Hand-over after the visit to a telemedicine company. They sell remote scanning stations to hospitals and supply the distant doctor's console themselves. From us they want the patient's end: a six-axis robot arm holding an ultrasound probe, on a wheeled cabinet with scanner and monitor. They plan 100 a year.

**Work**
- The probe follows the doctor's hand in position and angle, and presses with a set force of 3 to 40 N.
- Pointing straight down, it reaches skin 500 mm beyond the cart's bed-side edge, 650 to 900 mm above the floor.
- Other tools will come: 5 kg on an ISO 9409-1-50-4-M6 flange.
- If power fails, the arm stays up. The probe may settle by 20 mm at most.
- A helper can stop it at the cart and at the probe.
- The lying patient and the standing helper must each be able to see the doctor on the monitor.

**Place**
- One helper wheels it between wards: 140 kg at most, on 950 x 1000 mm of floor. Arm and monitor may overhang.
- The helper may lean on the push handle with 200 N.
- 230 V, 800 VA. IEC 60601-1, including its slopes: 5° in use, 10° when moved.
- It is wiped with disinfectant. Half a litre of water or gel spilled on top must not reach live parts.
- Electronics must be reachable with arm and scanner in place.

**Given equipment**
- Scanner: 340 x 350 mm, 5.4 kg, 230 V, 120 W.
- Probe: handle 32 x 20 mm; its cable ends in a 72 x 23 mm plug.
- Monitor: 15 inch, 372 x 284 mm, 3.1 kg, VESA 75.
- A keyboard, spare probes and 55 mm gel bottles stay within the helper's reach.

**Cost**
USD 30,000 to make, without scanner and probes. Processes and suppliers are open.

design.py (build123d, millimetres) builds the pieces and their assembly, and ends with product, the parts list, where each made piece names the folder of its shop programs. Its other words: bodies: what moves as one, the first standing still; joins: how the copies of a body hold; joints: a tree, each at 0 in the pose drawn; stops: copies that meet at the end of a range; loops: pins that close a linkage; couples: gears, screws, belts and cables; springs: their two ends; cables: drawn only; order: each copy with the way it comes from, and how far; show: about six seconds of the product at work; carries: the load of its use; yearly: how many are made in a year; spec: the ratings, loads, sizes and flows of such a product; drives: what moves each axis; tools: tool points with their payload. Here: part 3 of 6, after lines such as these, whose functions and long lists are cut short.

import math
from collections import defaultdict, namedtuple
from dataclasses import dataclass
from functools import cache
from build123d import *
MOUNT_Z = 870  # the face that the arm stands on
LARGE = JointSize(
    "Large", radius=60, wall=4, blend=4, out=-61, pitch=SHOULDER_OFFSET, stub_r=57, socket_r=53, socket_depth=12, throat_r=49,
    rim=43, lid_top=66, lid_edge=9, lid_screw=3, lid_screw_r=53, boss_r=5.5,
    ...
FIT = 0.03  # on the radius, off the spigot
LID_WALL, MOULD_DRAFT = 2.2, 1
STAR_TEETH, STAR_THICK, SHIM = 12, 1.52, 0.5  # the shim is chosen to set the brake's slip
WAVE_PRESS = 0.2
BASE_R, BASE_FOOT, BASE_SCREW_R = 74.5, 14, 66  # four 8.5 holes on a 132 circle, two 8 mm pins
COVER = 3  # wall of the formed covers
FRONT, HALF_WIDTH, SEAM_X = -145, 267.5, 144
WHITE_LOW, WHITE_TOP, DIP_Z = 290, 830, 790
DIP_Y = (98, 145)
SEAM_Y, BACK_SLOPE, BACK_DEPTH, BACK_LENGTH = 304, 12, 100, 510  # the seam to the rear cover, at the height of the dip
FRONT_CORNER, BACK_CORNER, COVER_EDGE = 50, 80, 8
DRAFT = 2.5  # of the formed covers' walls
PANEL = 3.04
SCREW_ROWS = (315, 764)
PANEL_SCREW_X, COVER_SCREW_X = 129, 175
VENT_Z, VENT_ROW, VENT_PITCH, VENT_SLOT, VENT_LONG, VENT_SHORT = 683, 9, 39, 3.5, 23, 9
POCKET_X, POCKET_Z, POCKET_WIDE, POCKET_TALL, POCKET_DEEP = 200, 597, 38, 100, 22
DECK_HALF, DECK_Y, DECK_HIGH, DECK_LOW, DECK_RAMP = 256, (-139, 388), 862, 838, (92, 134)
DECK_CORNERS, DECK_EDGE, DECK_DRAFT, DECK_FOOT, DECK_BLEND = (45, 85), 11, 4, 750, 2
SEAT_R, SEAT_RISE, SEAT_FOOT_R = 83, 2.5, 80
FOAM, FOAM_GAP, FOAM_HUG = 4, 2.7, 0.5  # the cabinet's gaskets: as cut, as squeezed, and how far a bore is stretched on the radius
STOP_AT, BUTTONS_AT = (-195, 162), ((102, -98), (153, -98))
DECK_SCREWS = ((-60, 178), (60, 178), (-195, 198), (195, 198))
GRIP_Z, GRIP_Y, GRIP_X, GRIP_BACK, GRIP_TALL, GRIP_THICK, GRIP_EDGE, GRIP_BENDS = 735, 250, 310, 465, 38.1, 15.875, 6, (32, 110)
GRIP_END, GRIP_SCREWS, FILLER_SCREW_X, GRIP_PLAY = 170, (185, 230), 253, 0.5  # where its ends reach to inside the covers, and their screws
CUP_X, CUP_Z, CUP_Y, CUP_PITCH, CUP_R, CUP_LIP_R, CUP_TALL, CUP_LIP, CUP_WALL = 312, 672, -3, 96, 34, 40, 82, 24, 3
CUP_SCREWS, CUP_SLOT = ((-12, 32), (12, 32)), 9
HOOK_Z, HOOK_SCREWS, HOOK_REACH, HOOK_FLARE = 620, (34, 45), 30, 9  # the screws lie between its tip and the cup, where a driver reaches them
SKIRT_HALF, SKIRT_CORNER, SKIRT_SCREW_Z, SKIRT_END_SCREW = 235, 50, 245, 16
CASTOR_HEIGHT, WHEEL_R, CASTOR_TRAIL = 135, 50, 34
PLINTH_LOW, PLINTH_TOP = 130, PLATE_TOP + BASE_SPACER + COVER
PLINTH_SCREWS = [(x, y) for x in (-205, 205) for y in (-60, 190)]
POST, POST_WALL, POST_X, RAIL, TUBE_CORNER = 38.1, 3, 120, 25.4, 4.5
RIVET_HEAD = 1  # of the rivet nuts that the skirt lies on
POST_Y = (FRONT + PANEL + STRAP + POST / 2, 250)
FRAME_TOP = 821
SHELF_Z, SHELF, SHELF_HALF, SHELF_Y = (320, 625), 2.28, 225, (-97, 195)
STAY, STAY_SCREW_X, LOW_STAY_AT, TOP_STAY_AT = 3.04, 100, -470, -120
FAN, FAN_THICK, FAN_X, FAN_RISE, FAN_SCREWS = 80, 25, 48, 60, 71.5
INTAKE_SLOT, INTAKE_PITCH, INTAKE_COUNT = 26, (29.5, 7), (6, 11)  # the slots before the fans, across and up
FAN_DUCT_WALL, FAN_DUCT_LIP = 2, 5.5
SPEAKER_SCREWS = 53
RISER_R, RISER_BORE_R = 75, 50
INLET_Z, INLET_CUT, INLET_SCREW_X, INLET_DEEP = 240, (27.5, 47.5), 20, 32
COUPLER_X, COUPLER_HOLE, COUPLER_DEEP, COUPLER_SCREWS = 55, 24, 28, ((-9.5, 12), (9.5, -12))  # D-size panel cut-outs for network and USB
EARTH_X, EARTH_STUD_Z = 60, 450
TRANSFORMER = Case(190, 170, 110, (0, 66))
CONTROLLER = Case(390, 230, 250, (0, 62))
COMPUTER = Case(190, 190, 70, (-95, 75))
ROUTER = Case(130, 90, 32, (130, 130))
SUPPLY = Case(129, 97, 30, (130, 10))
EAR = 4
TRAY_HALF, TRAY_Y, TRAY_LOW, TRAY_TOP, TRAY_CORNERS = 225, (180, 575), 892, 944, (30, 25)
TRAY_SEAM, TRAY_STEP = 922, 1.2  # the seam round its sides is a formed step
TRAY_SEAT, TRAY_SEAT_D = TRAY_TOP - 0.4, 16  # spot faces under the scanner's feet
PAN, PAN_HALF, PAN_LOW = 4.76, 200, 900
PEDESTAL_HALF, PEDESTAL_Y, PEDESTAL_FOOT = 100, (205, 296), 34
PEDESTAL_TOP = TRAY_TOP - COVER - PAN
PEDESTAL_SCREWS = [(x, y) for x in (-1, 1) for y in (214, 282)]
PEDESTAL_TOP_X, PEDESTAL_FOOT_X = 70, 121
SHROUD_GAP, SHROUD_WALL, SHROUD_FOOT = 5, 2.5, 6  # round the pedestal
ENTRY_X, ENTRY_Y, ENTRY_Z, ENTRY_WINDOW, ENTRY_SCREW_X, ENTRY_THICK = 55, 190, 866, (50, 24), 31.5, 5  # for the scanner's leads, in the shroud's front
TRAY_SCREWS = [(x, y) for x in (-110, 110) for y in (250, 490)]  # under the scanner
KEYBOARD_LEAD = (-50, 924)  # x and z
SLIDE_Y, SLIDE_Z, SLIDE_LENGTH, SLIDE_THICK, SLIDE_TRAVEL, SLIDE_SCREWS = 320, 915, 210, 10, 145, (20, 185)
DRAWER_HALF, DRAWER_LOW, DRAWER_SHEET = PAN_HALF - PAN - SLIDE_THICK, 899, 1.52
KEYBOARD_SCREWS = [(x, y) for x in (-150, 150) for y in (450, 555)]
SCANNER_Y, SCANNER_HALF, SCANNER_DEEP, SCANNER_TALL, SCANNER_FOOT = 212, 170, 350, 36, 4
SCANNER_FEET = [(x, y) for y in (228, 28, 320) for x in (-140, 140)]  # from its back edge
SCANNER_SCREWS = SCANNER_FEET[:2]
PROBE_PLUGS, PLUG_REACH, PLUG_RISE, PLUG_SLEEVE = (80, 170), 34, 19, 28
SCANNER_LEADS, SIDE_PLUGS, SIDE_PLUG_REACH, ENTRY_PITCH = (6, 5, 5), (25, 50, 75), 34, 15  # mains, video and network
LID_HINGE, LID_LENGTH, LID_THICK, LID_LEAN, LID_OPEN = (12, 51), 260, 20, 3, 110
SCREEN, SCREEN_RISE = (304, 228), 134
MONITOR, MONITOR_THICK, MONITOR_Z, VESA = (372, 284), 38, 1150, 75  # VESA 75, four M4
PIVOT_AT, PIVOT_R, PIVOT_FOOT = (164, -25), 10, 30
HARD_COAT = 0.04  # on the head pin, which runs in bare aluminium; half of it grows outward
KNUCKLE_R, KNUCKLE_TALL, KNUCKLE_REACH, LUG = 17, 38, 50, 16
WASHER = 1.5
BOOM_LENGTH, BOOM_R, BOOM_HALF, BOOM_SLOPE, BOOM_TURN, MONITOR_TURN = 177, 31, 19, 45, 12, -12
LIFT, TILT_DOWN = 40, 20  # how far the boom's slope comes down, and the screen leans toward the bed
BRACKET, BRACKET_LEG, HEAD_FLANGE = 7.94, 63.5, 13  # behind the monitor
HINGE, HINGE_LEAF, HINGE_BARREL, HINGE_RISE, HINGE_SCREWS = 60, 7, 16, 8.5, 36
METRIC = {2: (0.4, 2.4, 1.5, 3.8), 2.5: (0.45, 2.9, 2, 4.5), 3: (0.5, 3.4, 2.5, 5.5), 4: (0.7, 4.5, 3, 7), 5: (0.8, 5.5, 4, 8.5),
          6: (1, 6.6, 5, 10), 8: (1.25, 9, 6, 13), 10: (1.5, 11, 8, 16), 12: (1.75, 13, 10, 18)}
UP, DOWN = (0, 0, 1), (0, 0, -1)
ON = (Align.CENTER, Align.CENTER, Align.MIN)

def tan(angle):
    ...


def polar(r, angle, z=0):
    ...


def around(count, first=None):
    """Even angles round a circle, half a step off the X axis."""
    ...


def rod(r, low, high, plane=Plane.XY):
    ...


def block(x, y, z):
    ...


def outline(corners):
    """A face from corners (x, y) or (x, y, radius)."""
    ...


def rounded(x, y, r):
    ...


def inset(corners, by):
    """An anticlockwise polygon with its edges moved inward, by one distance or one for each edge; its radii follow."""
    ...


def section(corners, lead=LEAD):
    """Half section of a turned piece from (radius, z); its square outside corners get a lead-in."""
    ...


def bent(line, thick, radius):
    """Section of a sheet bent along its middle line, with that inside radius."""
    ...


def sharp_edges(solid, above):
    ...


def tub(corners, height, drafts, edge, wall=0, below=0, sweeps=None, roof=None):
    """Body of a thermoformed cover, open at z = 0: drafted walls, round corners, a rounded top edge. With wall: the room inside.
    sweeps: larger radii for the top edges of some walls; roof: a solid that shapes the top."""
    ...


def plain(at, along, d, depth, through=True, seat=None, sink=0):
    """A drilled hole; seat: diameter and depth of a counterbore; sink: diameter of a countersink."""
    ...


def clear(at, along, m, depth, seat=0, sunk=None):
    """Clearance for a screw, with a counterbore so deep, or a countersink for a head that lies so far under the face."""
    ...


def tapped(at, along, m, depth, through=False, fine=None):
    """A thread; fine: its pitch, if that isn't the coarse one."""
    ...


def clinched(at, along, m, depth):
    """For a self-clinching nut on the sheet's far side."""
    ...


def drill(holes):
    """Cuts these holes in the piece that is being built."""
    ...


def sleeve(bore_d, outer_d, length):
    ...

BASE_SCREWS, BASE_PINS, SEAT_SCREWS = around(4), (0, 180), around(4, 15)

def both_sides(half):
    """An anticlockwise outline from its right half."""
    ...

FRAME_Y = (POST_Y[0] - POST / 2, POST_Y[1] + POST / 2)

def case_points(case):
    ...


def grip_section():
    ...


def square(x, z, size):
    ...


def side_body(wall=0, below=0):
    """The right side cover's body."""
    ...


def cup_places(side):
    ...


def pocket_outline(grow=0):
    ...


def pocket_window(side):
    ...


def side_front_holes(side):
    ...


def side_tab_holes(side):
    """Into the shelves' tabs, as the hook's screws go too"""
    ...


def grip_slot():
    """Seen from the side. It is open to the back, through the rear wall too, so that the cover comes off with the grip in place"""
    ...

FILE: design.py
def side_holes(side):
    x, way = side * HALF_WIDTH, (-side, 0, 0)
    cups = [clear((x, y + dy, CUP_Z + dz), way, 4, COVER) for y in cup_places(side) for dy, dz in CUP_SCREWS]
    return cups + [clear((x, CUP_Y, HOOK_Z + dz), way, 4, COVER) for dz in HOOK_SCREWS] + side_tab_holes(side) + side_front_holes(side)


def post_notch():
    """Lets the right cover slide off past the monitor's post"""
    return Pos(*PIVOT_AT, WHITE_TOP) * rounded((-40, 13), (-12.8, 12.8), 12)

def side_cover(side):
    with BuildPart() as cover:
        add(side_body())
        add(side_body(COVER, 1), mode=Mode.SUBTRACT)
        if side < 0:
            mirror(about=Plane.YZ, mode=Mode.REPLACE)
        else:
            extrude(post_notch(), -2 * COVER, mode=Mode.SUBTRACT)
        extrude(pocket_window(side), 5, both=True, mode=Mode.SUBTRACT)
        extrude(grip_slot(), GRIP_X, both=True, mode=Mode.SUBTRACT)
        drill(side_holes(side))
    return cover.part


def make_right_cover():
    return side_cover(1)


def make_left_cover():
    return side_cover(-1)


def filler(side):
    """Saddles the grip's end, and closes the side cover's slot behind it, flush"""
    inner, back, half = FILLER_SCREW_X - 6, GRIP_Y + GRIP_THICK / 2, GRIP_TALL / 2
    with BuildPart() as plug:
        add(block((inner, GRIP_X), (back - 3, SEAM_Y), (GRIP_Z - half, GRIP_Z + half)))
        add(side_body(), mode=Mode.INTERSECT)
        extrude(Plane.YZ * Pos(GRIP_Y, GRIP_Z) * grip_section(), GRIP_X, mode=Mode.SUBTRACT)
        add(block((inner, HALF_WIDTH - COVER), (back + 14, SEAM_Y), (GRIP_Z - half, GRIP_Z + half)) & side_body(COVER, 1), mode=Mode.SUBTRACT)
        drill([plain((FILLER_SCREW_X, back, GRIP_Z), (0, 1, 0), 3.3, 11, False)])
        if side < 0:
            mirror(about=Plane.YZ, mode=Mode.REPLACE)
    return plug.part


def make_right_filler():
    return filler(1)


def make_left_filler():
    return filler(-1)


def make_pocket():
    """The recessed grip behind a side cover's window."""
    with BuildPart() as cup:
        extrude(Pos(0, 0, -0.4) * pocket_outline(-0.15), -POCKET_DEEP)
        fillet(cup.faces().sort_by(Axis.Z)[0].edges(), 7)
        extrude(Pos(-1.5, 0, -COVER - 0.25) * rounded((-POCKET_WIDE / 2 - 1.5, POCKET_WIDE / 2 + 4.5), (-POCKET_TALL / 2 - 8, POCKET_TALL / 2 + 8), 8), -2)
        with BuildPart(mode=Mode.SUBTRACT) as room:
            extrude(pocket_outline(-2.15), 1.6 - POCKET_DEEP)
            fillet(room.faces().sort_by(Axis.Z)[0].edges(), 5)
    return cup.part


@cache
def rear_body(wall=0, below=0):
    low = -BACK_LENGTH - 20
    return tub([(-HALF_WIDTH, low), (HALF_WIDTH, low), (HALF_WIDTH, 0), (-HALF_WIDTH, 0)], BACK_DEPTH, DRAFT, COVER_EDGE, wall, below, {1: BACK_CORNER, 3: BACK_CORNER})


def rear_cover_holes():
    return [clear((x, y, BACK_DEPTH), DOWN, 5, COVER) for x in (-STAY_SCREW_X, STAY_SCREW_X) for y in (LOW_STAY_AT, TOP_STAY_AT)]


def make_rear_cover():
    with BuildPart() as cover:
        add(rear_body())
        add(rear_body(COVER, 1), mode=Mode.SUBTRACT)
        split(bisect_by=Plane.ZX.offset(-BACK_LENGTH), keep=Keep.TOP)
        drill(rear_cover_holes())
    return cover.part


def panel_holes():
    return [clear((side * PANEL_SCREW_X, FRONT, z), (0, 1, 0), 5, PANEL) for z in SCREW_ROWS for side in (-1, 1)] + [plain((0, FRONT, EARTH_STUD_Z), (0, 1, 0), 5, PANEL)]


def make_front_panel():
    half, t = SEAM_X - 0.5, PANEL / 2
    rows = [VENT_Z + k * VENT_ROW for k in (-1, 0, 1)]
    gap = (VENT_PITCH - VENT_LONG - VENT_SHORT) / 2
    with BuildPart() as panel:
        extrude(Plane.YZ.offset(-half) * bent([(FRONT + t, WHITE_LOW), (FRONT + t, WHITE_TOP - t), (FRONT + 24, WHITE_TOP - t)], PANEL, COVER_EDGE - PANEL), 2 * half)
        with BuildSketch(Plane.XZ.offset(-FRONT)):
            for k, z in enumerate(rows):
                way = 1 if k % 2 else -1
                with Locations([(n * VENT_PITCH + way * (VENT_SHORT + gap) / 2, z) for n in range(-2, 3)]):
                    SlotOverall(VENT_LONG, VENT_SLOT)
                with Locations([(n * VENT_PITCH - way * (VENT_LONG + gap) / 2, z) for n in range(-2, 3)]):
                    SlotOverall(VENT_SHORT, VENT_SLOT)
            with Locations((0, SHELF_Z[0] + FAN_RISE)), GridLocations(*INTAKE_PITCH, *INTAKE_COUNT):
                SlotOverall(INTAKE_SLOT, VENT_SLOT)
        extrude(amount=-PANEL, mode=Mode.SUBTRACT)
        drill(panel_holes())
    return panel.part


FAN_DUCT_DEEP = SHELF_Y[0] - FAN_THICK - FRONT - PANEL - FOAM_GAP


def fan_duct_outline(grow=0):
    x, y = FAN_X + FAN / 2 + 1 + grow, FAN / 2 + 1 + grow
    return rounded((-x, x), (-y, y), 4 + grow)


def fan_duct_holes():
    return [clear((x, y, FAN_DUCT_WALL), DOWN, 4, FAN_DUCT_WALL) for side in (-1, 1) for x, y in square(side * FAN_X, 0, FAN_SCREWS)]


def make_fan_duct():
    """It lies on both fans' intakes, at z = 0, and its lip seals on the bed-side panel round the slots, so that they draw only room air."""
    with BuildPart() as duct:
        extrude(fan_duct_outline(FAN_DUCT_WALL), FAN_DUCT_DEEP)
        extrude(Pos(0, 0, FAN_DUCT_DEEP) * fan_duct_outline(FAN_DUCT_LIP), -FAN_DUCT_WALL)
        extrude(Pos(0, 0, FAN_DUCT_WALL) * fan_duct_outline(), FAN_DUCT_DEEP, mode=Mode.SUBTRACT)
        with GridLocations(2 * FAN_X, 0, 2, 1):
            Hole(FAN / 2 - 2)
        drill(fan_duct_holes())
    return duct.part


def make_duct_gasket():
    with BuildPart() as seal:
        extrude(fan_duct_outline(FAN_DUCT_LIP) - fan_duct_outline(), FOAM)
    return seal.part


def across(corners, half):
    """An outline (y, z), drawn out so far to each side."""
    return Solid.extrude(Plane.YZ.offset(-half) * outline(corners), (2 * half, 0, 0))


def deck_ground(rise=0, half=300, y=(-180, 430)):
    """What lies under the deck's brim, which follows the tops of the white covers."""
    fall = tan(BACK_SLOPE + DRAFT)
    low = DECK_FOOT - 15 + 2 * rise
    corners = [(y[0], low), (y[1], low), (y[1], DIP_Z - (y[1] - SEAM_Y - 4) * fall), (SEAM_Y + 4, DIP_Z, 25), (DIP_Y[1] + 5, DIP_Z, 25), (DIP_Y[0] + 5, WHITE_TOP, 25), (y[0], WHITE_TOP)]
    return across(inset(corners, -rise - 0.1), half)


@cache
def deck_body(wall=0):
    plan = [(-DECK_HALF, DECK_Y[0], DECK_CORNERS[0]), (DECK_HALF, DECK_Y[0], DECK_CORNERS[0]), (DECK_HALF, DECK_Y[1], DECK_CORNERS[1]), (-DECK_HALF, DECK_Y[1], DECK_CORNERS[1])]
    roof = across(inset([(-200, 700), (450, 700), (450, DECK_LOW), (DECK_RAMP[1], DECK_LOW, 30), (DECK_RAMP[0], DECK_HIGH, 30), (-200, DECK_HIGH)], wall), 300)
    return Pos(0, 0, DECK_FOOT) * tub(plan, DECK_HIGH + 10 - DECK_FOOT, DECK_DRAFT, DECK_EDGE, wall, roof=Pos(0, 0, -DECK_FOOT) * roof)


def deck_trim():
    return outline(both_sides([(DECK_HALF - 2, DECK_Y[0] + 3, DECK_CORNERS[0] + 2), (DECK_HALF + 1, DECK_Y[1] + 1, DECK_CORNERS[1] + 1)]))


def round_pedestal(gap):
    return rounded((-PEDESTAL_HALF - gap, PEDESTAL_HALF + gap), (PEDESTAL_Y[0] - gap, PEDESTAL_Y[1] + gap), gap + 4)


def deck_windows():
    """For the arm's foot and the tray's pedestal, each with the height of the deck there."""
    return [(Face(Wire.make_circle(RISER_R + 1)), DECK_HIGH), (round_pedestal(SHROUD_GAP - 1), DECK_LOW)]


LEAD_HOLE, LEAD_HOLES = 20, [(212, 68, DECK_HIGH), (-85, 156, DECK_LOW)]  # for the monitor's leads and the sensor's
CAMERA_Z = 846


def deck_holes():
    rounds = [((*PIVOT_AT, DECK_HIGH), 25.4), ((*STOP_AT, DECK_LOW), 22.5)] + [((*p, DECK_HIGH), 16.5) for p in BUTTONS_AT] + [(p, LEAD_HOLE) for p in LEAD_HOLES]
    return [clear((*p, DECK_LOW), DOWN, 5, COVER) for p in DECK_SCREWS] + [plain((0, DECK_Y[0] + 6, CAMERA_Z), (0, 1, 0), 13, 5)] + [plain(p, DOWN, d, COVER) for p, d in rounds]


@cache
def deck_skin(wall=0):
    """The deck's body standing on its ground, blended into it."""
    with BuildPart() as skin:
        add([deck_ground(COVER - wall), deck_body(wall)])
        fillet([e for e in sharp_edges(skin.part, DECK_FOOT) if abs(e.center().X) < DECK_HALF and DECK_Y[0] < e.center().Y < DECK_Y[1] and e.length < 2 * DECK_HALF], DECK_BLEND + wall)
    return skin.part


def make_deck():
    with BuildPart() as deck:
        add(deck_skin())
        add(deck_skin(COVER), mode=Mode.SUBTRACT)
        extrude(Pos(0, 0, 700) * deck_trim(), 200, mode=Mode.INTERSECT)
        for window, z in deck_windows():
            extrude(Pos(0, 0, z + 1) * window, -COVER - 2, mode=Mode.SUBTRACT)
        drill(deck_holes())
    return deck.part


ENTRY_FACE = Plane.XZ.location * Pos(ENTRY_X, ENTRY_Z, -ENTRY_Y)


def make_shroud():
    """Bonded and sealed to the deck all round the pedestal's window, and roofed by the pan, so that no spill gets into the cabinet."""
    high, pad, (x, z) = PEDESTAL_TOP - 1 - DECK_LOW, PEDESTAL_Y[0] - SHROUD_GAP - ENTRY_Y, KEYBOARD_LEAD
    with BuildPart() as shroud:
        extrude(Pos(0, 0, DECK_LOW) * round_pedestal(SHROUD_GAP + SHROUD_WALL), high)
        extrude(Pos(0, 0, DECK_LOW) * round_pedestal(SHROUD_GAP + SHROUD_WALL + SHROUD_FOOT), SHROUD_WALL)
        extrude(ENTRY_FACE * rounded((-40, 40), (-19, 19), 6), -pad)
        extrude(Pos(0, 0, DECK_LOW) * round_pedestal(SHROUD_GAP), high, mode=Mode.SUBTRACT)
        extrude(ENTRY_FACE * rounded(*((-size / 2, size / 2) for size in ENTRY_WINDOW), 4), -pad, mode=Mode.SUBTRACT)
        extrude(Plane.XZ.offset(-PEDESTAL_Y[1]) * rounded((x - 5, x + 5), (z - 5, TRAY_TOP), 4), -2 * SHROUD_GAP, mode=Mode.SUBTRACT)  # the keyboard's lead slides in it
        drill([plain((ENTRY_X + side * ENTRY_SCREW_X, ENTRY_Y, ENTRY_Z), (0, 1, 0), 3.3, pad) for side in (-1, 1)])
    return shroud.part


def make_arm_seat():
    """The raised ring that hides the arm's foot, and presses a gasket on the deck; z = 0 is the mounting face."""
    low, top = DECK_HIGH - MOUNT_Z + FOAM_GAP, BASE_FOOT + SEAT_RISE
    with BuildPart() as ring:
        revolve(section([(RISER_R + 0.5, low), (SEAT_FOOT_R, low), (SEAT_FOOT_R, 0), (SEAT_R, 2, 1.5), (SEAT_R, top - 6, 3), (RISER_R + 1, top, 6), (LARGE.stub_r + 1.5, top), (LARGE.stub_r + 1.5, BASE_FOOT),
                         (RISER_R + 0.5, BASE_FOOT)], 0), Axis.Z)
        drill(arm_seat_holes())
    return ring.part


def make_seat_gasket():
    """It hugs the riser and covers the deck's window round it."""
    return sleeve(2 * (RISER_R - FOAM_HUG), 2 * SEAT_FOOT_R, FOAM)


def arm_seat_holes():
    return [clear(polar(BASE_SCREW_R, a, BASE_FOOT + SEAT_RISE), DOWN, 3, SEAT_RISE, sunk=0) for a in SEAT_SCREWS]


SKIRT_Y = (FRAME_Y[0] - RIVET_HEAD, FRAME_Y[1] + RIVET_HEAD)
SKIRT_SEAM = sum(y for _, y in PLINTH_SCREWS) / len(PLINTH_SCREWS)


def skirt(y, way):
    """One half of the skirt, with its inside at y."""
    middle, x, wall_y = SKIRT_SEAM + way * 0.3, SKIRT_HALF - COVER / 2, y + way * COVER / 2
    extrude(Pos(0, 0, PLINTH_TOP + 0.3) * bent([(-x, middle), (-x, wall_y), (x, wall_y), (x, middle)], COVER, SKIRT_CORNER - COVER), WHITE_LOW - 1 - PLINTH_TOP)


def skirt_holes(y, way):
    """For the screws into the posts, then for those into the angles."""
    return ([clear((x, y + way * COVER, SKIRT_SCREW_Z), (0, -way, 0), 5, COVER) for x in (-POST_X, POST_X)]
            + [clear((side * SKIRT_HALF, SKIRT_SEAM + way * SKIRT_END_SCREW, SKIRT_SCREW_Z), (-side, 0, 0), 5, COVER) for side in (-1, 1)])


def skirt_angle_holes():
    feet = [clear((x, y - SKIRT_SEAM, PLINTH_TOP + SHELF), DOWN, 5, SHELF) for x, y in PLINTH_SCREWS if x > 0]
    return feet + [clinched((SKIRT_HALF - COVER, y, SKIRT_SCREW_Z), (-1, 0, 0), 5, SHELF) for y in (-SKIRT_END_SCREW, SKIRT_END_SCREW)]


def make_skirt_angle():
    """Stands under two of the plinth's screws, and holds the ends of both halves of the skirt."""
    (screw_x, screw_y), x, z = PLINTH_SCREWS[-1], SKIRT_HALF - COVER - SHELF / 2, PLINTH_TOP + SHELF / 2
    half = screw_y - SKIRT_SEAM + 12
    with BuildPart() as angle:
        extrude(Plane.XZ * bent([(screw_x - 12, z), (x, z), (x, SKIRT_SCREW_Z + 14)], SHELF, 2.5), half, both=True)
        drill(skirt_angle_holes())
    return angle.part


def make_front_skirt():
    with BuildPart() as half:
        skirt(SKIRT_Y[0], -1)
        drill(skirt_holes(SKIRT_Y[0], -1))
    return half.part


INLET_FACE = Plane((0, SKIRT_Y[1] + COVER, INLET_Z), x_dir=(-1, 0, 0), z_dir=(0, 1, 0)).location

COUPLER_FACES = [INLET_FACE * Pos(side * COUPLER_X, 0, 0) for side in (-1, 1)]


def make_rear_skirt():
    with BuildPart() as half:
        skirt(SKIRT_Y[1], 1)
        extrude(INLET_FACE * rounded(*((-size / 2, size / 2) for size in INLET_CUT), 2), -COVER, mode=Mode.SUBTRACT)  # IEC 60320 C14 inlet
        add([face * Pos(*p) * rod(d / 2, -COVER, 0) for face in COUPLER_FACES for p, d in [((0, 0), COUPLER_HOLE)] + [(p, METRIC[3][1]) for p in COUPLER_SCREWS]], mode=Mode.SUBTRACT)
        drill(skirt_holes(SKIRT_Y[1], 1) + [clear((x, SKIRT_Y[1] + COVER, INLET_Z), (0, -1, 0), 3, COVER) for x in (-INLET_SCREW_X, INLET_SCREW_X)])
    return half.part


def filler_screw_holes():
    return [clear((side * FILLER_SCREW_X, GRIP_Y - GRIP_THICK / 2, 0), (0, 1, 0), 4, GRIP_THICK) for side in (-1, 1)]


def grip_holes():
    return [tapped((side * x, GRIP_Y - GRIP_THICK / 2, 0), (0, 1, 0), 8, GRIP_THICK, True) for side in (-1, 1) for x in GRIP_SCREWS] + filler_screw_holes()


def make_grip():
    """The push handle round the helper's side; its ends reach in through the side covers."""
    path = both_sides([(GRIP_END, GRIP_Y), (GRIP_X, GRIP_Y, GRIP_BENDS[0]), (GRIP_X, GRIP_BACK, GRIP_BENDS[1])])
    with BuildPart() as bar:
        line = Wire([e for e in outline(path).edges() if (e.center() - Vector(0, GRIP_Y)).length > 1])
        sweep(Plane((GRIP_END, GRIP_Y, 0), x_dir=(0, 1, 0), z_dir=(1, 0, 0)) * grip_section(), line)
        drill(grip_holes())
    return bar.part


def cup_slot():
    flare = (CUP_TALL + 6) * tan(MOULD_DRAFT)
    return Solid.extrude(Plane.YZ.offset(8) * outline([(-CUP_SLOT / 2, -1), (CUP_SLOT / 2, -1), (CUP_SLOT / 2 + flare, CUP_TALL + 5), (-CUP_SLOT / 2 - flare, CUP_TALL + 5)]), (CUP_LIP_R, 0, 0))


CUP_OUTLINE = [(0, 0), (CUP_R - 2, 0, 8), (CUP_R, CUP_TALL - CUP_LIP - 5, 3), (CUP_LIP_R - 0.35, CUP_TALL - CUP_LIP, 5), (CUP_LIP_R, CUP_TALL), (0, CUP_TALL)]


def cup_body():
    return Solid.revolve(section(CUP_OUTLINE, 0), 360, Axis.Z)


def cup_room():
    inside = inset(CUP_OUTLINE, [CUP_WALL] * 4 + [0, 0])
    return Solid.revolve(section([(0, -1), (10.5, -1), (10.5, CUP_WALL), *inside[1:]], 0), 360, Axis.Z) + cup_slot()


def make_cup():
    """For a probe or a gel bottle; the slot lets the probe's cable in. Its hollow lug points along -X."""
    face, root = HALF_WIDTH - CUP_X, -15
    spread = (root - face) * tan(MOULD_DRAFT)

    def lug(wall, flare):
        return [Plane.YZ.offset(x) * rounded((w - 22, 22 - w), (14 + w, 50 - w), 5 - w) for x, w in ((face, wall), (root, wall + flare))]

    with BuildPart() as cup:
        loft(lug(0, -spread))
        loft(lug(2, spread), mode=Mode.SUBTRACT)
        add([Solid.make_cone(4.2, 4.2 + spread, root - face, Plane((face, y, z), z_dir=(1, 0, 0))) for y, z in CUP_SCREWS])
        add(cup_body())
        add(cup_room(), mode=Mode.SUBTRACT)
        drill([plain((face, y, z), (1, 0, 0), 3.3, 12, False) for y, z in CUP_SCREWS])
    return cup.part


def liner_section():
    r, low = CUP_LIP_R - CUP_WALL, CUP_TALL - CUP_LIP + 3
    return [(29, low), (r - 0.4, low), (r - 0.05, CUP_TALL), (CUP_LIP_R, CUP_TALL), (CUP_LIP_R, CUP_TALL + 2.5), (r - 2.2, CUP_TALL + 2.5), (r - 2.7, low + 2.5), (29, low + 2.5)]


def make_cup_liner():
    with BuildPart() as liner:
        revolve(section(liner_section(), 0), Axis.Z)
        add(cup_slot(), mode=Mode.SUBTRACT)
    return liner.part


def hook_holes():
    return [clear((PANEL, 0, z), (-1, 0, 0), 4, PANEL) for z in HOOK_SCREWS]


def make_hook():
    t = PANEL / 2
    with BuildPart() as hook:
        extrude(Pos(0, -10, 0) * (Plane.XZ * bent([(t, 58), (t, t), (HOOK_REACH, t), (HOOK_REACH, 20), (HOOK_REACH + HOOK_FLARE, 20 + HOOK_FLARE)], PANEL, 5)), 20, (0, 1, 0))
        drill(hook_holes())
    return hook.part


# ================================================================ tray and drawer
def pedestal_holes():
    return ([clear((x * PEDESTAL_FOOT_X, y + 6 * (y > POST_Y[1]), FRAME_TOP + STAY), DOWN, 5, STAY) for x, y in PEDESTAL_SCREWS]
            + [clinched((x * PEDESTAL_TOP_X, y, PEDESTAL_TOP), DOWN, 5, STAY) for x, y in PEDESTAL_SCREWS])


def make_pedestal():
    x, low, top = PEDESTAL_HALF - STAY / 2, FRAME_TOP + STAY / 2, PEDESTAL_TOP - STAY / 2
    with BuildPart() as hat:
        extrude(Pos(0, PEDESTAL_Y[0], 0) * (Plane.XZ * bent([(-x - PEDESTAL_FOOT, low), (-x, low), (-x, top), (x, top), (x, low), (x + PEDESTAL_FOOT, low)], STAY, 3.2)), PEDESTAL_Y[1] - PEDESTAL_Y[0], (0, 1, 0))
        drill(pedestal_holes())
    return hat.part


def tray_holes(top=TRAY_TOP, depth=COVER, d=10.5):
    """The pedestal's screws bear on the pan; the tray only has room for their heads."""
    return [plain((x * PEDESTAL_TOP_X, y, top), DOWN, d, depth) for x, y in PEDESTAL_SCREWS] + [clear((x, SCANNER_Y + y, top - depth), UP, 4, depth) for x, y in SCANNER_SCREWS]


def tray_screw_holes():
    return [clear((*p, TRAY_TOP), DOWN, 4, COVER) for p in TRAY_SCREWS]


def pan_holes():
    return tray_holes(TRAY_TOP - COVER, PAN, METRIC[5][1]) + [tapped((*p, TRAY_TOP - COVER), DOWN, 4, PAN, True) for p in TRAY_SCREWS]


def pan_slide_holes():
    return [clear((side * PAN_HALF, SLIDE_Y + y, SLIDE_Z), (-side, 0, 0), 4, PAN) for side in (-1, 1) for y in SLIDE_SCREWS]


def make_pan():
    """Carries the tray; its flanges hold the drawer's slides."""
    x, z, front = PAN_HALF - PAN / 2, TRAY_TOP - COVER - PAN / 2, TRAY_Y[0] + 14
    with BuildPart() as pan:
        extrude(Pos(0, front, 0) * (Plane.XZ * bent([(-x, PAN_LOW), (-x, z), (x, z), (x, PAN_LOW)], PAN, 7.2)), TRAY_Y[1] - front - 16, (0, 1, 0))
        drill(pan_holes() + pan_slide_holes())
    return pan.part


def tray_body(wall=0, below=0):
    plan = both_sides([(TRAY_HALF, y, r) for y, r in zip(TRAY_Y, TRAY_CORNERS)])
    return Pos(0, 0, TRAY_LOW) * (tub(inset(plan, TRAY_STEP), TRAY_TOP - TRAY_LOW, 3, 10, wall, below) + tub(plan, TRAY_SEAM + 2 - TRAY_LOW, 3, 5, wall, below))


def drawer_window():
    half = PAN_HALF - PAN + 2
    return Plane.ZX.offset(TRAY_Y[1]) * rounded((TRAY_LOW - 20, SLIDE_Z + 16), (-half, half), 7)


def tray_seats():
    return [(x, SCANNER_Y + y, TRAY_SEAT) for x, y in SCANNER_FEET]


def make_tray():
    with BuildPart() as shell:
        add(tray_body())
        add(tray_body(COVER, 1), mode=Mode.SUBTRACT)
        extrude(drawer_window(), -10, mode=Mode.SUBTRACT)
        add([rod(TRAY_SEAT_D / 2, 0, 1, Plane(seat)) for seat in tray_seats()], mode=Mode.SUBTRACT)
        drill(tray_holes() + tray_screw_holes())
    return shell.part


def drawer_holes():
    slides = [clear((side * (DRAWER_HALF - DRAWER_SHEET), SLIDE_Y + y, SLIDE_Z), (side, 0, 0), 4, DRAWER_SHEET) for side in (-1, 1) for y in SLIDE_SCREWS]
    return slides + [clear((*p, DRAWER_LOW), UP, 3, DRAWER_SHEET) for p in KEYBOARD_SCREWS]


def make_drawer():
    t, r = DRAWER_SHEET / 2, 2
    x, y, z = DRAWER_HALF - t, (SLIDE_Y, TRAY_Y[1] + 3), DRAWER_LOW + t
    with BuildPart() as pan:
        extrude(Pos(0, y[0] + 6, 0) * (Plane.XZ * bent([(-x, z + 29), (-x, z), (x, z), (x, z + 29)], DRAWER_SHEET, r)), y[1] - y[0] - 12, (0, 1, 0))
        extrude(Plane.YZ.offset(6 - x) * bent([(y[0], z + 16), (y[0], z), (y[1], z), (y[1], z + 35)], DRAWER_SHEET, r), 2 * x - 12)
        extrude(Plane.ZX.offset(y[1] - 2) * rounded((z + 27, z + 50), (-45, 45), 4), 4, mode=Mode.SUBTRACT)  # finger notch
        drill(drawer_holes())
    return pan.part


def slide_holes(x, way, depth):
    return [tapped((x, y, 0), (way, 0, 0), 4, depth, True) for y in SLIDE_SCREWS]


def make_outer_slide():
    with BuildPart() as rail:
        add(block((-8, 0), (0, SLIDE_LENGTH), (-13.5, 13.5)))
        add([block((-7, -3.5), (0, SLIDE_LENGTH), (-9.05, 9.05)), block((-8, -7), (0, SLIDE_LENGTH), (-6.2, 6.2)), block((-3.5, -2.2), (35, 55 + SLIDE_TRAVEL), (3.5, 8))], mode=Mode.SUBTRACT)
        drill(slide_holes(0, -1, 3.5))
    return rail.part


def make_inner_slide():
    with BuildPart() as rail:
        add([block((-6.95, -3.55), (0, SLIDE_LENGTH), (-9, 9)), block((-SLIDE_THICK, -6.95), (0, SLIDE_LENGTH), (-6, 6)), block((-3.55, -2.4), (35, 55), (3.7, 7.8))])
        drill(slide_holes(-SLIDE_THICK, 1, 6.45))
    return rail.part


def keys(x, y, z, columns, rows, pitch, high):
    with BuildSketch(Plane((x, y, z))) as caps:
        with GridLocations(*pitch, columns, rows):
            Rectangle(pitch[0] - 3, pitch[1] - 3)
    extrude(caps.sketch, high)


def keyboard_holes():
    return [tapped((*p, DRAWER_LOW + DRAWER_SHEET), UP, 3, 6) for p in KEYBOARD_SCREWS]


def make_keyboard():
    low = DRAWER_LOW + DRAWER_SHEET
    with BuildPart() as board:
        extrude(Pos(0, 0, low) * rounded((-176, 176), (434, 570), 8), 18)
        keys(42, 502, low + 18, 13, 6, (19, 19), 3)
        extrude(Pos(0, 0, low + 18) * rounded((-166, -92), (455, 550), 4), -0.6, mode=Mode.SUBTRACT)  # touch pad
        drill(keyboard_holes())
    return board.part


# ================================================================ scanner and monitor
def scanner_holes():
    return [tapped((*p, 0), UP, 4, 9) for p in SCANNER_SCREWS]


def make_scanner():
    """Its origin is the middle of its back edge, on the tray. Keys"""
    low, top, (y, z) = SCANNER_FOOT, SCANNER_TALL, LID_HINGE
    knobs = [(0, 240, 20), (-125, 155, 14), (125, 155, 14)] + [(x, v, 9) for x in (-120, -85, -48, 48, 85, 120) for v in (195, 240)] + [(x, 160, 10) for x in (-70, -25, 25, 70)]
    with BuildPart() as case:
        extrude(Pos(0, 0, low) * outline(both_sides([(SCANNER_HALF, 0, 8), (SCANNER_HALF, SCANNER_DEEP, 35)])), top - low)
        chamfer(case.faces().filter_by(Axis.Z).edges(), 3)
        extrude(Pos(0, 0, low) * rounded((-115, 115), (302, 330), 12), top - low, mode=Mode.SUBTRACT)  # carrying handle
        keys(0, 85, top, 13, 4, (17, 17), 2)
        keys(0, 36, top, 6, 1, (42, 12), 3)
        add([rod(r, top, top + 4, Plane((x, v, 0))) for x, v, r in knobs])
        add([rod(7, 0, low, Plane((*p, 0))) for p in SCANNER_FEET])
        for x in (-115, 115):  # hinge posts with their pins, and the buffers that the lid shuts on
            add([block((x - 15, x + 15), (y - 8, y + 8), (top, z)), rod(8, x - 15, x + 15, Plane((0, y, z), z_dir=(1, 0, 0))), rod(4, x - 25, x + 25, Plane((0, y, z), z_dir=(1, 0, 0)))])
            add(rod(3, top, z - LID_THICK / 2, Plane((math.copysign(160, x), 255, 0))))
        for v in PROBE_PLUGS:
            extrude(Pos(0, 0, low + 4) * rounded((-SCANNER_HALF - PLUG_REACH, -SCANNER_HALF + 5), (v - 36, v + 36), 10), 23)
            add(Solid.make_cone(7.5, 4.5, PLUG_SLEEVE, Plane((-SCANNER_HALF - PLUG_REACH, v, PLUG_RISE), z_dir=(-1, 0, 0))))
        for v in SIDE_PLUGS:  # the plugs of its three leads
            extrude(Plane.YZ.offset(SCANNER_HALF) * rounded((v - 10, v + 10), (PLUG_RISE - 7, PLUG_RISE + 7), 3), SIDE_PLUG_REACH)
        drill(scanner_holes())
    return case.part


def screen_room(depth):
    x, z = (size / 2 + 1.2 for size in SCREEN)
    return block((-x, x), (0, depth), (-z, z))


def make_scanner_lid():
    """Stands along Z from its hinge; the screen looks along +Y."""
    t = LID_THICK / 2
    with BuildPart() as panel:
        extrude(Plane.XZ.offset(-t) * outline(both_sides([(SCANNER_HALF, 0), (SCANNER_HALF, LID_LENGTH, 14)])), LID_THICK, (0, -1, 0))
        fillet([e for e in panel.faces().sort_by(Axis.Y)[0].edges() if e.center().Z > 1], 7)
        add(rod(t, 7 - SCANNER_HALF, SCANNER_HALF - 7, Plane.YZ))
        add([block((x - 15.2, x + 15.2), (-t, t), (-t, 13)) for x in (-115, 115)] + [rod(4.05, x - 25.2, x + 25.2, Plane.YZ) for x in (-115, 115)], mode=Mode.SUBTRACT)
        add(Pos(0, t - 2, SCREEN_RISE) * screen_room(2), mode=Mode.SUBTRACT)
    return panel.part


def make_screen():
    with BuildPart() as glass:
        Box(SCREEN[0], 1, SCREEN[1])
    return glass.part


def make_scanner_screen():
    return make_screen()


def make_monitor_screen():
    return make_screen()


def monitor_holes():
    return [tapped((x, 0, z), (0, -1, 0), 4, 8) for x, z in square(0, 0, VESA)]


def make_monitor():
    (wide, tall), front = MONITOR, -MONITOR_THICK
    with BuildPart() as case:
        extrude(Plane.XZ.offset(MONITOR_THICK) * rounded((-wide / 2, wide / 2), (-tall / 2, tall / 2), 5), 22, (0, 1, 0))
        fillet(case.faces().sort_by(Axis.Y)[0].edges(), 2)
        loft([Plane.XZ.offset(y) * rounded((d - wide / 2, wide / 2 - d), (d - tall / 2, tall / 2 - d), 12) for y, d in ((MONITOR_THICK - 22, 12), (0, 45))])
        add(Pos(0, front, 4) * screen_room(4), mode=Mode.SUBTRACT)
        add([rod(3.5, MONITOR_THICK, MONITOR_THICK + 1.2, Plane((95 + 16 * k, 0, 13 - tall / 2), z_dir=(0, -1, 0))) for k in range(5)])
        drill(monitor_holes())
    return case.part


KNUCKLE_SEAT, KNUCKLE_SEAT_R, PIVOT_WAVE = 8, 14.5, 1.6
POST_R, FOOT_GAP, FOOT_RECESS_R = 12.25, 0.3, 19.5  # the foot stands on the post's shoulder, clear of the deck, with a gasket in its recess
PIVOT_LENGTH = WASHER + KNUCKLE_TALL - KNUCKLE_SEAT + SHIM + PIVOT_WAVE  # from the thrust washer's underside to the pin's end


def pivot_post_holes():
    return [tapped((0, 0, FRAME_TOP - DECK_HIGH), UP, 10, 18), tapped((0, 0, PIVOT_FOOT + PIVOT_LENGTH), DOWN, 6, 13)]


def make_pivot_post():
    """z = 0 is the deck's top."""
    low, top, r = FRAME_TOP - DECK_HIGH, PIVOT_FOOT + PIVOT_LENGTH, PIVOT_R - FIT
    with BuildPart() as post:
        revolve(section([(0, low), (POST_R, low), (POST_R, FOAM_GAP), (r, FOAM_GAP), (r, top), (0, top)]), Axis.Z)
        drill(pivot_post_holes())
    return post.part


FOOT_LEAN, FOOT_CORNER_R = 10, (27, 20.5)


def pivot_cone():
    low, top = FOOT_CORNER_R
    return Solid.revolve(section([(PIVOT_R + 0.05, FOAM_GAP), (FOOT_RECESS_R, FOAM_GAP), (FOOT_RECESS_R, FOOT_GAP), (low, FOOT_GAP), (low, 3), (top, PIVOT_FOOT), (PIVOT_R + 0.05, PIVOT_FOOT)]), 360, Axis.Z)

def make_post_gasket():
    """It hugs the post and covers the deck's hole round it."""
    return sleeve(2 * (POST_R - FOAM_HUG), 2 * FOOT_RECESS_R - 1, FOAM)


def foot_flat(angle):
    return Plane(Rot(0, 0, angle) * Pos(KNUCKLE_R, 0, PIVOT_FOOT) * Rot(0, 90 - FOOT_LEAN, 0))


def make_pivot_foot():
    """A cone with four leaning flats."""
    with BuildPart() as cone:
        add(pivot_cone())
        for angle in around(4, 0):
            split(bisect_by=foot_flat(angle), keep=Keep.BOTTOM)
    return cone.part


# The lift: boom and link make a parallelogram between the knuckles, which keeps the monitor upright, and a gas spring carries it.
EAR_REACH, EAR_LEAN, EAR_R, LUG_ROOT = 20, 18, 8, 23  # a lug's two ears, on a leaning line through its axle
FORK, FORK_FLOOR = 7, 36  # the slot in a lug, for the link and the gas spring
AXLE_D, AXLE_SEAT, AXLE_BUSH = 10, 3, (12, 15)
LIFT_PIN, BOOM_PIN, STOP_REACH, STOP_SLOT = 6, 28, 22, (6.35, 5.5)  # the dowel behind each axle runs in a curved slot of each boom half
LINK, LINK_WIDE, LINK_EYE_R, LINK_BUSH = 6.35, 10, 7, (8, 6)
GAS_ANCHOR, GAS_LENGTH, GAS_STROKE, GAS_EYE, GAS_SPACER = 128, 145, 40, 6, 6  # from the lower axle to its pin in the boom
DISC_SPRING, DISC_GAP = (10.2, 20, 0.5), 0.7  # bore, outside diameter and thickness; its room as fitted
AXLE = Vector(KNUCKLE_REACH, KNUCKLE_TALL / 2)
EARS = [AXLE + Vector(polar(EAR_REACH, angle + EAR_LEAN)) for angle in (90, -90)]
STOP_PIN = AXLE - Vector(polar(STOP_REACH, BOOM_SLOPE - LIFT / 2))


def knuckle_plan():
    """Overlong at the lug."""
    with BuildSketch() as plan:
        Circle(KNUCKLE_R)
        add(rounded((0, EARS[1].X + EAR_R + 1), (-LUG / 2, LUG / 2), 0))
        fillet([v for v in plan.vertices() if 0 < v.X < KNUCKLE_R and abs(v.Y) > 1], 10)
    return plan.sketch.face()


def knuckle_side():
    """The lug widens from its root to the two ears."""
    front, corners = Vector(polar(1, EAR_LEAN)), []
    for root, ear, side in zip((Vector(LUG_ROOT, KNUCKLE_TALL), Vector(LUG_ROOT, 0)), EARS, (1, -1)):
        edge = (ear - root).normalized().rotate(Axis.Z, side * math.degrees(math.asin(EAR_R / (ear - root).length)))
        corner = root + edge * (((ear - root).dot(front) + EAR_R) / edge.dot(front))
        corners.append([(-KNUCKLE_R, root.Y), (root.X, root.Y, 10), (corner.X, corner.Y, EAR_R)])
    return Plane.XZ * outline(corners[0] + corners[1][::-1])


def knuckle_holes():
    """For the axle's bush, the ears' pins and the stop."""
    return [plain((p.X, -LUG / 2, p.Y), (0, 1, 0), d, LUG) for p, d in ((AXLE, AXLE_BUSH[0]), *((p, LIFT_PIN) for p in (*EARS, STOP_PIN)))]


def make_knuckle():
    with BuildPart() as body:
        extrude(Pos(0, 0, KNUCKLE_TALL / 2) * knuckle_plan(), KNUCKLE_TALL, both=True)
        extrude(knuckle_side(), KNUCKLE_R + 1, both=True, mode=Mode.INTERSECT)
        add([rod(PIVOT_R, 0, KNUCKLE_TALL), rod(KNUCKLE_SEAT_R, KNUCKLE_TALL - KNUCKLE_SEAT, KNUCKLE_TALL)], mode=Mode.SUBTRACT)
        add(block((FORK_FLOOR, 2 * KNUCKLE_REACH), (-FORK / 2, FORK / 2), (-KNUCKLE_TALL, 2 * KNUCKLE_TALL)), mode=Mode.SUBTRACT)
        drill(knuckle_holes())
    return body.part


BOOM_STEP, BOOM_RIM, BOOM_SEAT, BOOM_EDGE, BOOM_PLAY = 13, 5, 3.5, 3, 0.1
CHEEK = LUG / 2 + WASHER  # a boom half's inner face
AXLE_HALF = CHEEK + AXLE_SEAT
DUCT_LENGTH, DUCT_WIDE, DUCT_DEEP, DUCT_WALL, DUCT_MOUTH = 116, 26, 8, 2, 12  # the cover along the boom's underside, for the monitor's leads
DUCT_SCREW = (30, 6)  # from its middle, along and across


def boom_plan():
    return rounded((-BOOM_R, BOOM_LENGTH + BOOM_R), (-BOOM_R, BOOM_R), BOOM_R)


def boom_room():
    """Between the rims."""
    return rounded((0, BOOM_LENGTH), (BOOM_RIM - BOOM_R, BOOM_R - BOOM_RIM), BOOM_STEP - 1)


def boom_seats():
    """In the cheek: one for each axle, and one for the disc spring. Their outlines and depths."""
    return [(Pos(x, 0, CHEEK) * Face(Wire.make_circle(r)), depth) for x, r, depth in ((0, DISC_SPRING[1] / 2 + 0.25, DISC_GAP), (0, AXLE_D / 2, AXLE_SEAT), (BOOM_LENGTH, AXLE_D / 2, AXLE_SEAT))]


def stop_arcs():
    """The middle lines of the slots whose ends stop the lift."""
    half = LIFT / 2 - math.degrees((STOP_SLOT[0] - LIFT_PIN) / 2 / STOP_REACH)
    return [Edge.make_three_point_arc(*(Vector(x, 0, CHEEK) + Vector(polar(STOP_REACH, angle + k * half)) for k in (-1, 0, 1))) for x, angle in ((0, 180), (BOOM_LENGTH, 0))]


def boom_holes():
    """For the axles' screws, and for the gas spring's pin, whichever way round the half lies."""
    return ([clear((x, 0, BOOM_HALF), DOWN, 6, BOOM_HALF - AXLE_HALF, seat=BOOM_SEAT) for x in (0, BOOM_LENGTH)]
            + [plain((x, 0, CHEEK), UP, LIFT_PIN + 0.1, BOOM_PIN / 2 - CHEEK, False) for x in (GAS_ANCHOR, BOOM_LENGTH - GAS_ANCHOR)])


def duct_thread():
    return tapped((BOOM_LENGTH / 2 + DUCT_SCREW[0], -BOOM_R, DUCT_SCREW[1]), (0, 1, 0), 3, BOOM_RIM, True)


def make_boom_half():
    """Two of these, face to face and end for end, are screwed to the axles, with the knuckles' lugs between them; z = 0 is the plane between them."""
    with BuildPart() as half:
        extrude(Pos(0, 0, BOOM_PLAY) * boom_plan(), BOOM_HALF - BOOM_PLAY)
        chamfer(half.faces().sort_by(Axis.Z)[-1].edges(), BOOM_EDGE)
        add([block(x, (-BOOM_R, BOOM_R), (0, CHEEK)) for x in ((-BOOM_R, BOOM_STEP), (BOOM_LENGTH - BOOM_STEP, BOOM_LENGTH + BOOM_R))], mode=Mode.SUBTRACT)
        extrude(boom_room(), CHEEK, mode=Mode.SUBTRACT)
        for seat, depth in boom_seats():
            extrude(seat, depth, mode=Mode.SUBTRACT)
        with BuildSketch(Plane.XY.offset(CHEEK)):
            for arc in stop_arcs():
                SlotArc(Pos(0, 0, -CHEEK) * arc, STOP_SLOT[0])
        extrude(amount=STOP_SLOT[1], mode=Mode.SUBTRACT)
        drill(boom_holes() + [duct_thread()])
    return half.part


def axle_holes():
    return [tapped((0, 0, side * AXLE_HALF), (0, 0, -side), 6, 10.5) for side in (-1, 1)]


def make_boom_axle():
    """Its length sets the gap between the boom's cheeks, and so the disc spring's force."""
    with BuildPart() as axle:
        revolve(section([(0, -AXLE_HALF), (AXLE_D / 2 - FIT / 2, -AXLE_HALF), (AXLE_D / 2 - FIT / 2, AXLE_HALF), (0, AXLE_HALF)], 0.3), Axis.Z)
        drill(axle_holes())
    return axle.part


def link_holes():
    return [plain((x, 0, LINK / 2), DOWN, LINK_BUSH[0], LINK) for x in (0, BOOM_LENGTH)]


def make_boom_link():
    with BuildPart() as link:
        with BuildSketch(Plane.XY.offset(-LINK / 2)) as plan:
            add(rounded((0, BOOM_LENGTH), (-LINK_WIDE / 2, LINK_WIDE / 2), 0))
            with Locations((0, 0), (BOOM_LENGTH, 0)):
                Circle(LINK_EYE_R)
            fillet([v for v in plan.vertices() if abs(v.Y) > 1], 5)
        extrude(amount=LINK)
        drill(link_holes())
    return link.part


def disc_spring():
    """It stands in its gap from z = 0, and is drawn a little into what it presses on."""
    (bore_d, outer_d, thick), low, high = DISC_SPRING, -WAVE_PRESS / 2, DISC_GAP + WAVE_PRESS / 2
    with BuildPart() as disc:
        revolve(Plane.XZ * outline([(outer_d / 2, low), (outer_d / 2, low + thick), (bore_d / 2, high), (bore_d / 2, high - thick)]), Axis.Z)
    return disc.part


def gas_eye():
    """About the origin, with its neck along X."""
    Cylinder(GAS_EYE, GAS_EYE)
    add([block((0, 13), (-4.8, 4.8), (-GAS_EYE / 2, GAS_EYE / 2)), rod(5.4, 13, 16, Plane.YZ)])
    Hole(LIFT_PIN / 2 + 0.05)


def make_gas_tube():
    with BuildPart() as tube:
        gas_eye()
        revolve(outline([(16, 0), (16, 7.5, 3), (86, 7.5, 1.5), (86, 3.05), (22, 3.05), (22, 0)]), Axis.X)
    return tube.part


def make_gas_rod():
    with BuildPart() as gas_rod:
        gas_eye()
        add(rod(3, 16, GAS_LENGTH - GAS_STROKE - 24, Plane.YZ))
    return gas_rod.part


def duct_holes():
    return [clear((side * DUCT_SCREW[0], -DUCT_DEEP, side * DUCT_SCREW[1]), (0, 1, 0), 3, DUCT_DEEP, seat=3) for side in (-1, 1)]


def make_boom_cover():
    """y = 0 lies on the boom's underside."""
    half = DUCT_LENGTH / 2
    side = [(-half, 0), (DUCT_DEEP - half, -DUCT_DEEP, 5), (half - DUCT_DEEP, -DUCT_DEEP, 5), (half, 0)]
    with BuildPart() as cover:
        extrude(outline(side), DUCT_WIDE / 2, both=True)
        extrude(outline(inset(side, [DUCT_WALL] * 3 + [0])), DUCT_WIDE / 2 - DUCT_WALL, both=True, mode=Mode.SUBTRACT)
        add(block((-half, half), (DUCT_WALL - DUCT_DEEP, 0), (-DUCT_MOUTH / 2, DUCT_MOUTH / 2)), mode=Mode.SUBTRACT)
        add([rod(5.2, 0, DUCT_DEEP, Plane(hole.at, z_dir=hole.along)) for hole in duct_holes()])
        drill(duct_holes())
    return cover.part


def head_pin_holes():
    return [tapped((x, 0, HEAD_FLANGE), DOWN, 4, 9.5) for x in (-11, 11)] + [tapped((0, 0, -PIVOT_LENGTH), UP, 6, 13)]


def make_head_pin():
    r = PIVOT_R - FIT - HARD_COAT / 2
    with BuildPart() as pin:
        revolve(section([(0, -PIVOT_LENGTH), (r, -PIVOT_LENGTH), (r, 0), (KNUCKLE_R, 0), (KNUCKLE_R, HEAD_FLANGE), (0, HEAD_FLANGE)]), Axis.Z)
        drill(head_pin_holes())
    return pin.part


BOOM_LOW = PIVOT_FOOT + WASHER + KNUCKLE_TALL / 2  # the lower axle above the deck
HEAD_RISE = BOOM_LOW + polar(BOOM_LENGTH, BOOM_SLOPE)[1] + KNUCKLE_TALL / 2 + WASHER
VESA_RISE = MONITOR_Z - DECK_HIGH - HEAD_RISE - HEAD_FLANGE
BRACKET_FRONT = KNUCKLE_R - BRACKET_LEG
TILT_Z = BRACKET + HINGE_RISE  # the hinge's pin, above the head pin and so far behind the bracket's front that the plate meets it when tilted down
TILT_Y = BRACKET_FRONT + (HINGE_RISE - polar(TILT_Z, TILT_DOWN)[1]) / polar(1, TILT_DOWN)[0]
PLATE_BACK = TILT_Y - HINGE_RISE


def bracket_holes():
    return ([clear((x, KNUCKLE_R, BRACKET), DOWN, 4, BRACKET) for x in (-11, 11)]
            + [tapped((x, KNUCKLE_R - TILT_Y - HINGE_SCREWS / 2, BRACKET), DOWN, 6, BRACKET, True) for x in (-HINGE_SCREWS / 2, HINGE_SCREWS / 2)])


def make_monitor_bracket():
    """A length of angle on the head pin, about its outer corner. The hinge lies on its level leg, whose end stops the tilt downward; the upright leg stops it upward."""
    with BuildPart() as angle:
        extrude(Plane.YZ * outline([(0, 0), (BRACKET_LEG, 0), (BRACKET_LEG, BRACKET), (BRACKET, BRACKET), (BRACKET, BRACKET_LEG), (0, BRACKET_LEG)]), HINGE / 2, both=True)
        drill(bracket_holes())
    return angle.part


def monitor_plate_holes():
    return ([clear((x, 0, z), (0, -1, 0), 4, BRACKET) for x, z in square(0, VESA_RISE, VESA)]
            + [tapped((x, 0, TILT_Z + HINGE_SCREWS / 2), (0, -1, 0), 6, BRACKET, True) for x in (-HINGE_SCREWS / 2, HINGE_SCREWS / 2)])


def make_monitor_plate():
    """It tilts with the monitor; y = 0 is its back. Its tongue reaches down past the bracket's end."""
    half, tongue = VESA / 2 + 10, HINGE / 2
    with BuildPart() as plate:
        extrude(Plane.XZ * outline(both_sides([(tongue, -2, 3), (tongue, VESA_RISE - half, 3), (half, VESA_RISE - half, 6), (half, VESA_RISE + half, 6)])), BRACKET, (0, -1, 0))
        drill(monitor_plate_holes())
    return plate.part


# ================================================================ bought parts of the cart
CASTOR_AXLE = (0, CASTOR_TRAIL, WHEEL_R - CASTOR_HEIGHT)


def make_castor_stem():
    with BuildPart() as stem:
        revolve(section([(0, -28), (10, -28), (10, -24), (7, -24), (7, -6), (15, -6), (15, 0), (6, 0), (6, 30), (0, 30)], 0), Axis.Z)
    return stem.part


def make_castor_fork():
    _, y, z = CASTOR_AXLE
    with BuildPart() as fork:
        revolve(section([(0, -33), (21, -33), (19, -6.05, 3), (0, -6.05)], 0), Axis.Z)
        add(across([(-17, -30), (-17, z + 10, 20), (y, z - 30, 25), (y + 47, z + 5, 25), (y + 40, -26, 12), (10, -20)], 9.7))
        extrude(Pos(0, 0, -31) * rounded((-20, 20), (y + 28, y + 62), 6), 5)  # brake pedal
        add([rod(7.05, -24, 0), rod(10.05, -28.05, -23.95), rod(5.05, -10, 10, Plane(CASTOR_AXLE, z_dir=(1, 0, 0)))], mode=Mode.SUBTRACT)
    return fork.part


def make_castor_wheels():
    with BuildPart() as pair:
        revolve(section([(0, -28), (36, -28), (39, -32), (WHEEL_R, -32, 5), (WHEEL_R, -10, 3), (5, -10), (5, 10), (WHEEL_R, 10, 3), (WHEEL_R, 32, 5), (39, 32), (36, 28), (0, 28)], 0), Axis.Z)
    return pair.part


def leaf_holes(side):
    return [clear((side * HINGE_SCREWS / 2, y, HINGE_LEAF), DOWN, 6, HINGE_LEAF, sunk=0) for y in (-HINGE_SCREWS / 2, HINGE_SCREWS / 2)]


def hinge_leaf(side, barrel):
    """Half of the torque hinge, open flat; the headed pin runs along Y, and is part of the fixed leaf."""
    r, pin = HINGE_BARREL / 2, Plane((0, 0, HINGE_RISE), z_dir=(0, 1, 0))
    with BuildPart() as leaf:
        extrude(rounded(sorted((side * (r + 0.3), side * HINGE / 2)), (-HINGE / 2, HINGE / 2), 2), HINGE_LEAF)
        add([block(sorted((0, side * (r + 3))), barrel, (0, HINGE_LEAF)), rod(r, *barrel, pin)])
        add(rod(4 + 0.02 * (side > 0), 0, HINGE / 2, pin), mode=Mode.ADD if side < 0 else Mode.SUBTRACT)
        if side < 0:
            add(rod(6, HINGE / 2 - 1.8, HINGE / 2, pin))
        drill(leaf_holes(side))
    return leaf.part


def make_fixed_leaf():
    return hinge_leaf(-1, (-HINGE / 2, 7.2))


def make_moving_leaf():
    return hinge_leaf(1, (7.4, HINGE / 2 - 2))


def case_holes(case):
    return [clear((*p, EAR), DOWN, 5, EAR) for p in case_points(case)]


def cased(case, vents):
    """A bought unit in its case, which stands on its two ears."""
    x, y = case.at
    with BuildPart() as box:
        extrude(Pos(x, y, EAR) * rounded((-case.wide / 2, case.wide / 2), (-case.deep / 2, case.deep / 2), 4), case.tall - EAR)
        for side in (-1, 1):
            extrude(Pos(x, y) * rounded(sorted((side * (case.wide / 2 - 1), side * (case.wide / 2 + 17))), (-0.4 * case.deep, 0.4 * case.deep), 3), EAR)
            add(Pos(x, y) * block(sorted((side * (case.wide / 2 - 3), side * case.wide / 2)), (-0.35 * case.deep, 0.35 * case.deep), (0, EAR)))
        add([Pos(x + (k - (vents - 1) / 2) * 12, y - case.deep / 2) * block((-2.5, 2.5), (0, 2), (0.25 * case.tall, 0.8 * case.tall)) for k in range(vents)], mode=Mode.SUBTRACT)
        drill(case_holes(case))
    return box.part


def make_transformer():
    return cased(TRANSFORMER, 10)


def make_controller():
    return cased(CONTROLLER, 16)


def make_computer():
    return cased(COMPUTER, 10)


def make_router():
    return cased(ROUTER, 4)


def make_power_supply():
    return cased(SUPPLY, 8)


def fan_holes():
    return [clear((x, y, FAN_THICK), DOWN, 4, FAN_THICK) for x, y in square(0, 0, FAN_SCREWS)]


def make_fan():
    with BuildPart() as fan:
        extrude(rounded((-FAN / 2, FAN / 2), (-FAN / 2, FAN / 2), 4), FAN_THICK)
        Hole(FAN / 2 - 2)
        Cylinder(16, 23, align=ON)
        add([Rot(0, 0, a) * block((0, FAN / 2 - 1), (-2, 2), (0, 2.5)) for a in around(4, 0)] + [Rot(0, 0, a) * Pos(0, 0, 13) * Rot(35, 0, 0) * block((10, 35), (-10, 10), (-0.6, 0.6)) for a in around(7)])
        drill(fan_holes())
    return fan.part


def speaker_holes():
    return [clear((x, y, 2), DOWN, 4, 2) for x, y in square(0, 0, SPEAKER_SCREWS)]


def make_speaker():
    with BuildPart() as speaker:
        extrude(rounded((-33, 33), (-33, 33), 6), 2)
        revolve(section([(0, -31), (22, -31), (22, -16), (29, -3), (29, 0), (0, 0)], 0), Axis.Z)
        revolve(section([(0, -8), (9, -10), (27, 2), (0, 2)], 0), Axis.Z, mode=Mode.SUBTRACT)
        drill(speaker_holes())
    return speaker.part


def inlet_holes():
    return [clear((x, 0, 3), DOWN, 3, 3, sunk=0) for x in (-INLET_SCREW_X, INLET_SCREW_X)]


def make_mains_inlet():
    """Socket and the rocker's well, from below."""
    pins = [(-7, -15.5), (7, -15.5), (0, -11.5)]
    with BuildPart() as inlet:
        with BuildSketch():
            RectangleRounded(31, 51.5, 2)
            with Locations((-INLET_SCREW_X, 0), (INLET_SCREW_X, 0)):
                Circle(5)
            make_hull()
        extrude(amount=3)
        extrude(rounded(*((0.2 - size / 2, size / 2 - 0.2) for size in INLET_CUT), 2.3), 8 - INLET_DEEP)
        extrude(Pos(0, -13.5, 3) * outline(both_sides([(12.3, -8.3), (12.3, 3.3), (7.3, 8.3)])), -16.5, mode=Mode.SUBTRACT)
        add(block((-9.6, 9.6), (7.5, 20.5), (-6, 3)), mode=Mode.SUBTRACT)
        add([block((x - 1, x + 1), (y - 2, y + 2), (-14, 1.5)) for x, y in pins])
        add([block((x - 0.4, x + 0.4), (y - 2.4, y + 2.4), (-INLET_DEEP, 8 - INLET_DEEP)) for x, y in pins + [(x, y) for x in (-4, 4) for y in (10.5, 17.5)]])
        drill(inlet_holes())
    return inlet.part


def make_mains_rocker():
    with BuildPart() as rocker:
        extrude(Plane.XZ * outline([(-8.8, 3.2), (0, 1.8), (8.8, 3.2), (8.2, -3), (-8.2, -3)]), 6.3, both=True)
    return rocker.part


INLET_LEADS = ((14, 8), (-12, 3.5))  # mains and earth: height over the inlet's middle, and diameter


def make_inlet_boot():
    """Stretched over the inlet's back, it covers the tabs."""
    def plan(grow):
        return rounded(*((-grow - size / 2, size / 2 + grow) for size in INLET_CUT), 2.5 + grow)

    with BuildPart() as boot:
        extrude(Pos(0, 0, -12) * plan(1), 4 - INLET_DEEP)
        extrude(Pos(0, 0, -12) * plan(-0.3), 5.2 - INLET_DEEP, mode=Mode.SUBTRACT)
        add([rod(d / 2 + 0.05, -2 * INLET_DEEP, 0, Plane((0, y, 0))) for y, d in INLET_LEADS], mode=Mode.SUBTRACT)
    return boot.part


def coupler_holes():
    return [clear((*p, 3), DOWN, 3, 3, sunk=0) for p in COUPLER_SCREWS]


def coupler(wide, tall):
    """A feed-through for a D-size cut-out, with a socket of this size."""
    with BuildPart() as body:
        extrude(rounded((-13.5, 13.5), (-16, 16), 3), 3)
        add(rod(COUPLER_HOLE / 2 - 0.2, -COUPLER_DEEP, 0))
        add(block((-wide / 2, wide / 2), (-tall / 2, tall / 2), (-9, 3)), mode=Mode.SUBTRACT)
        drill(coupler_holes())
    return body.part


def make_network_coupler():
    return coupler(11.9, 9)


def make_usb_coupler():
    return coupler(12.5, 5.1)
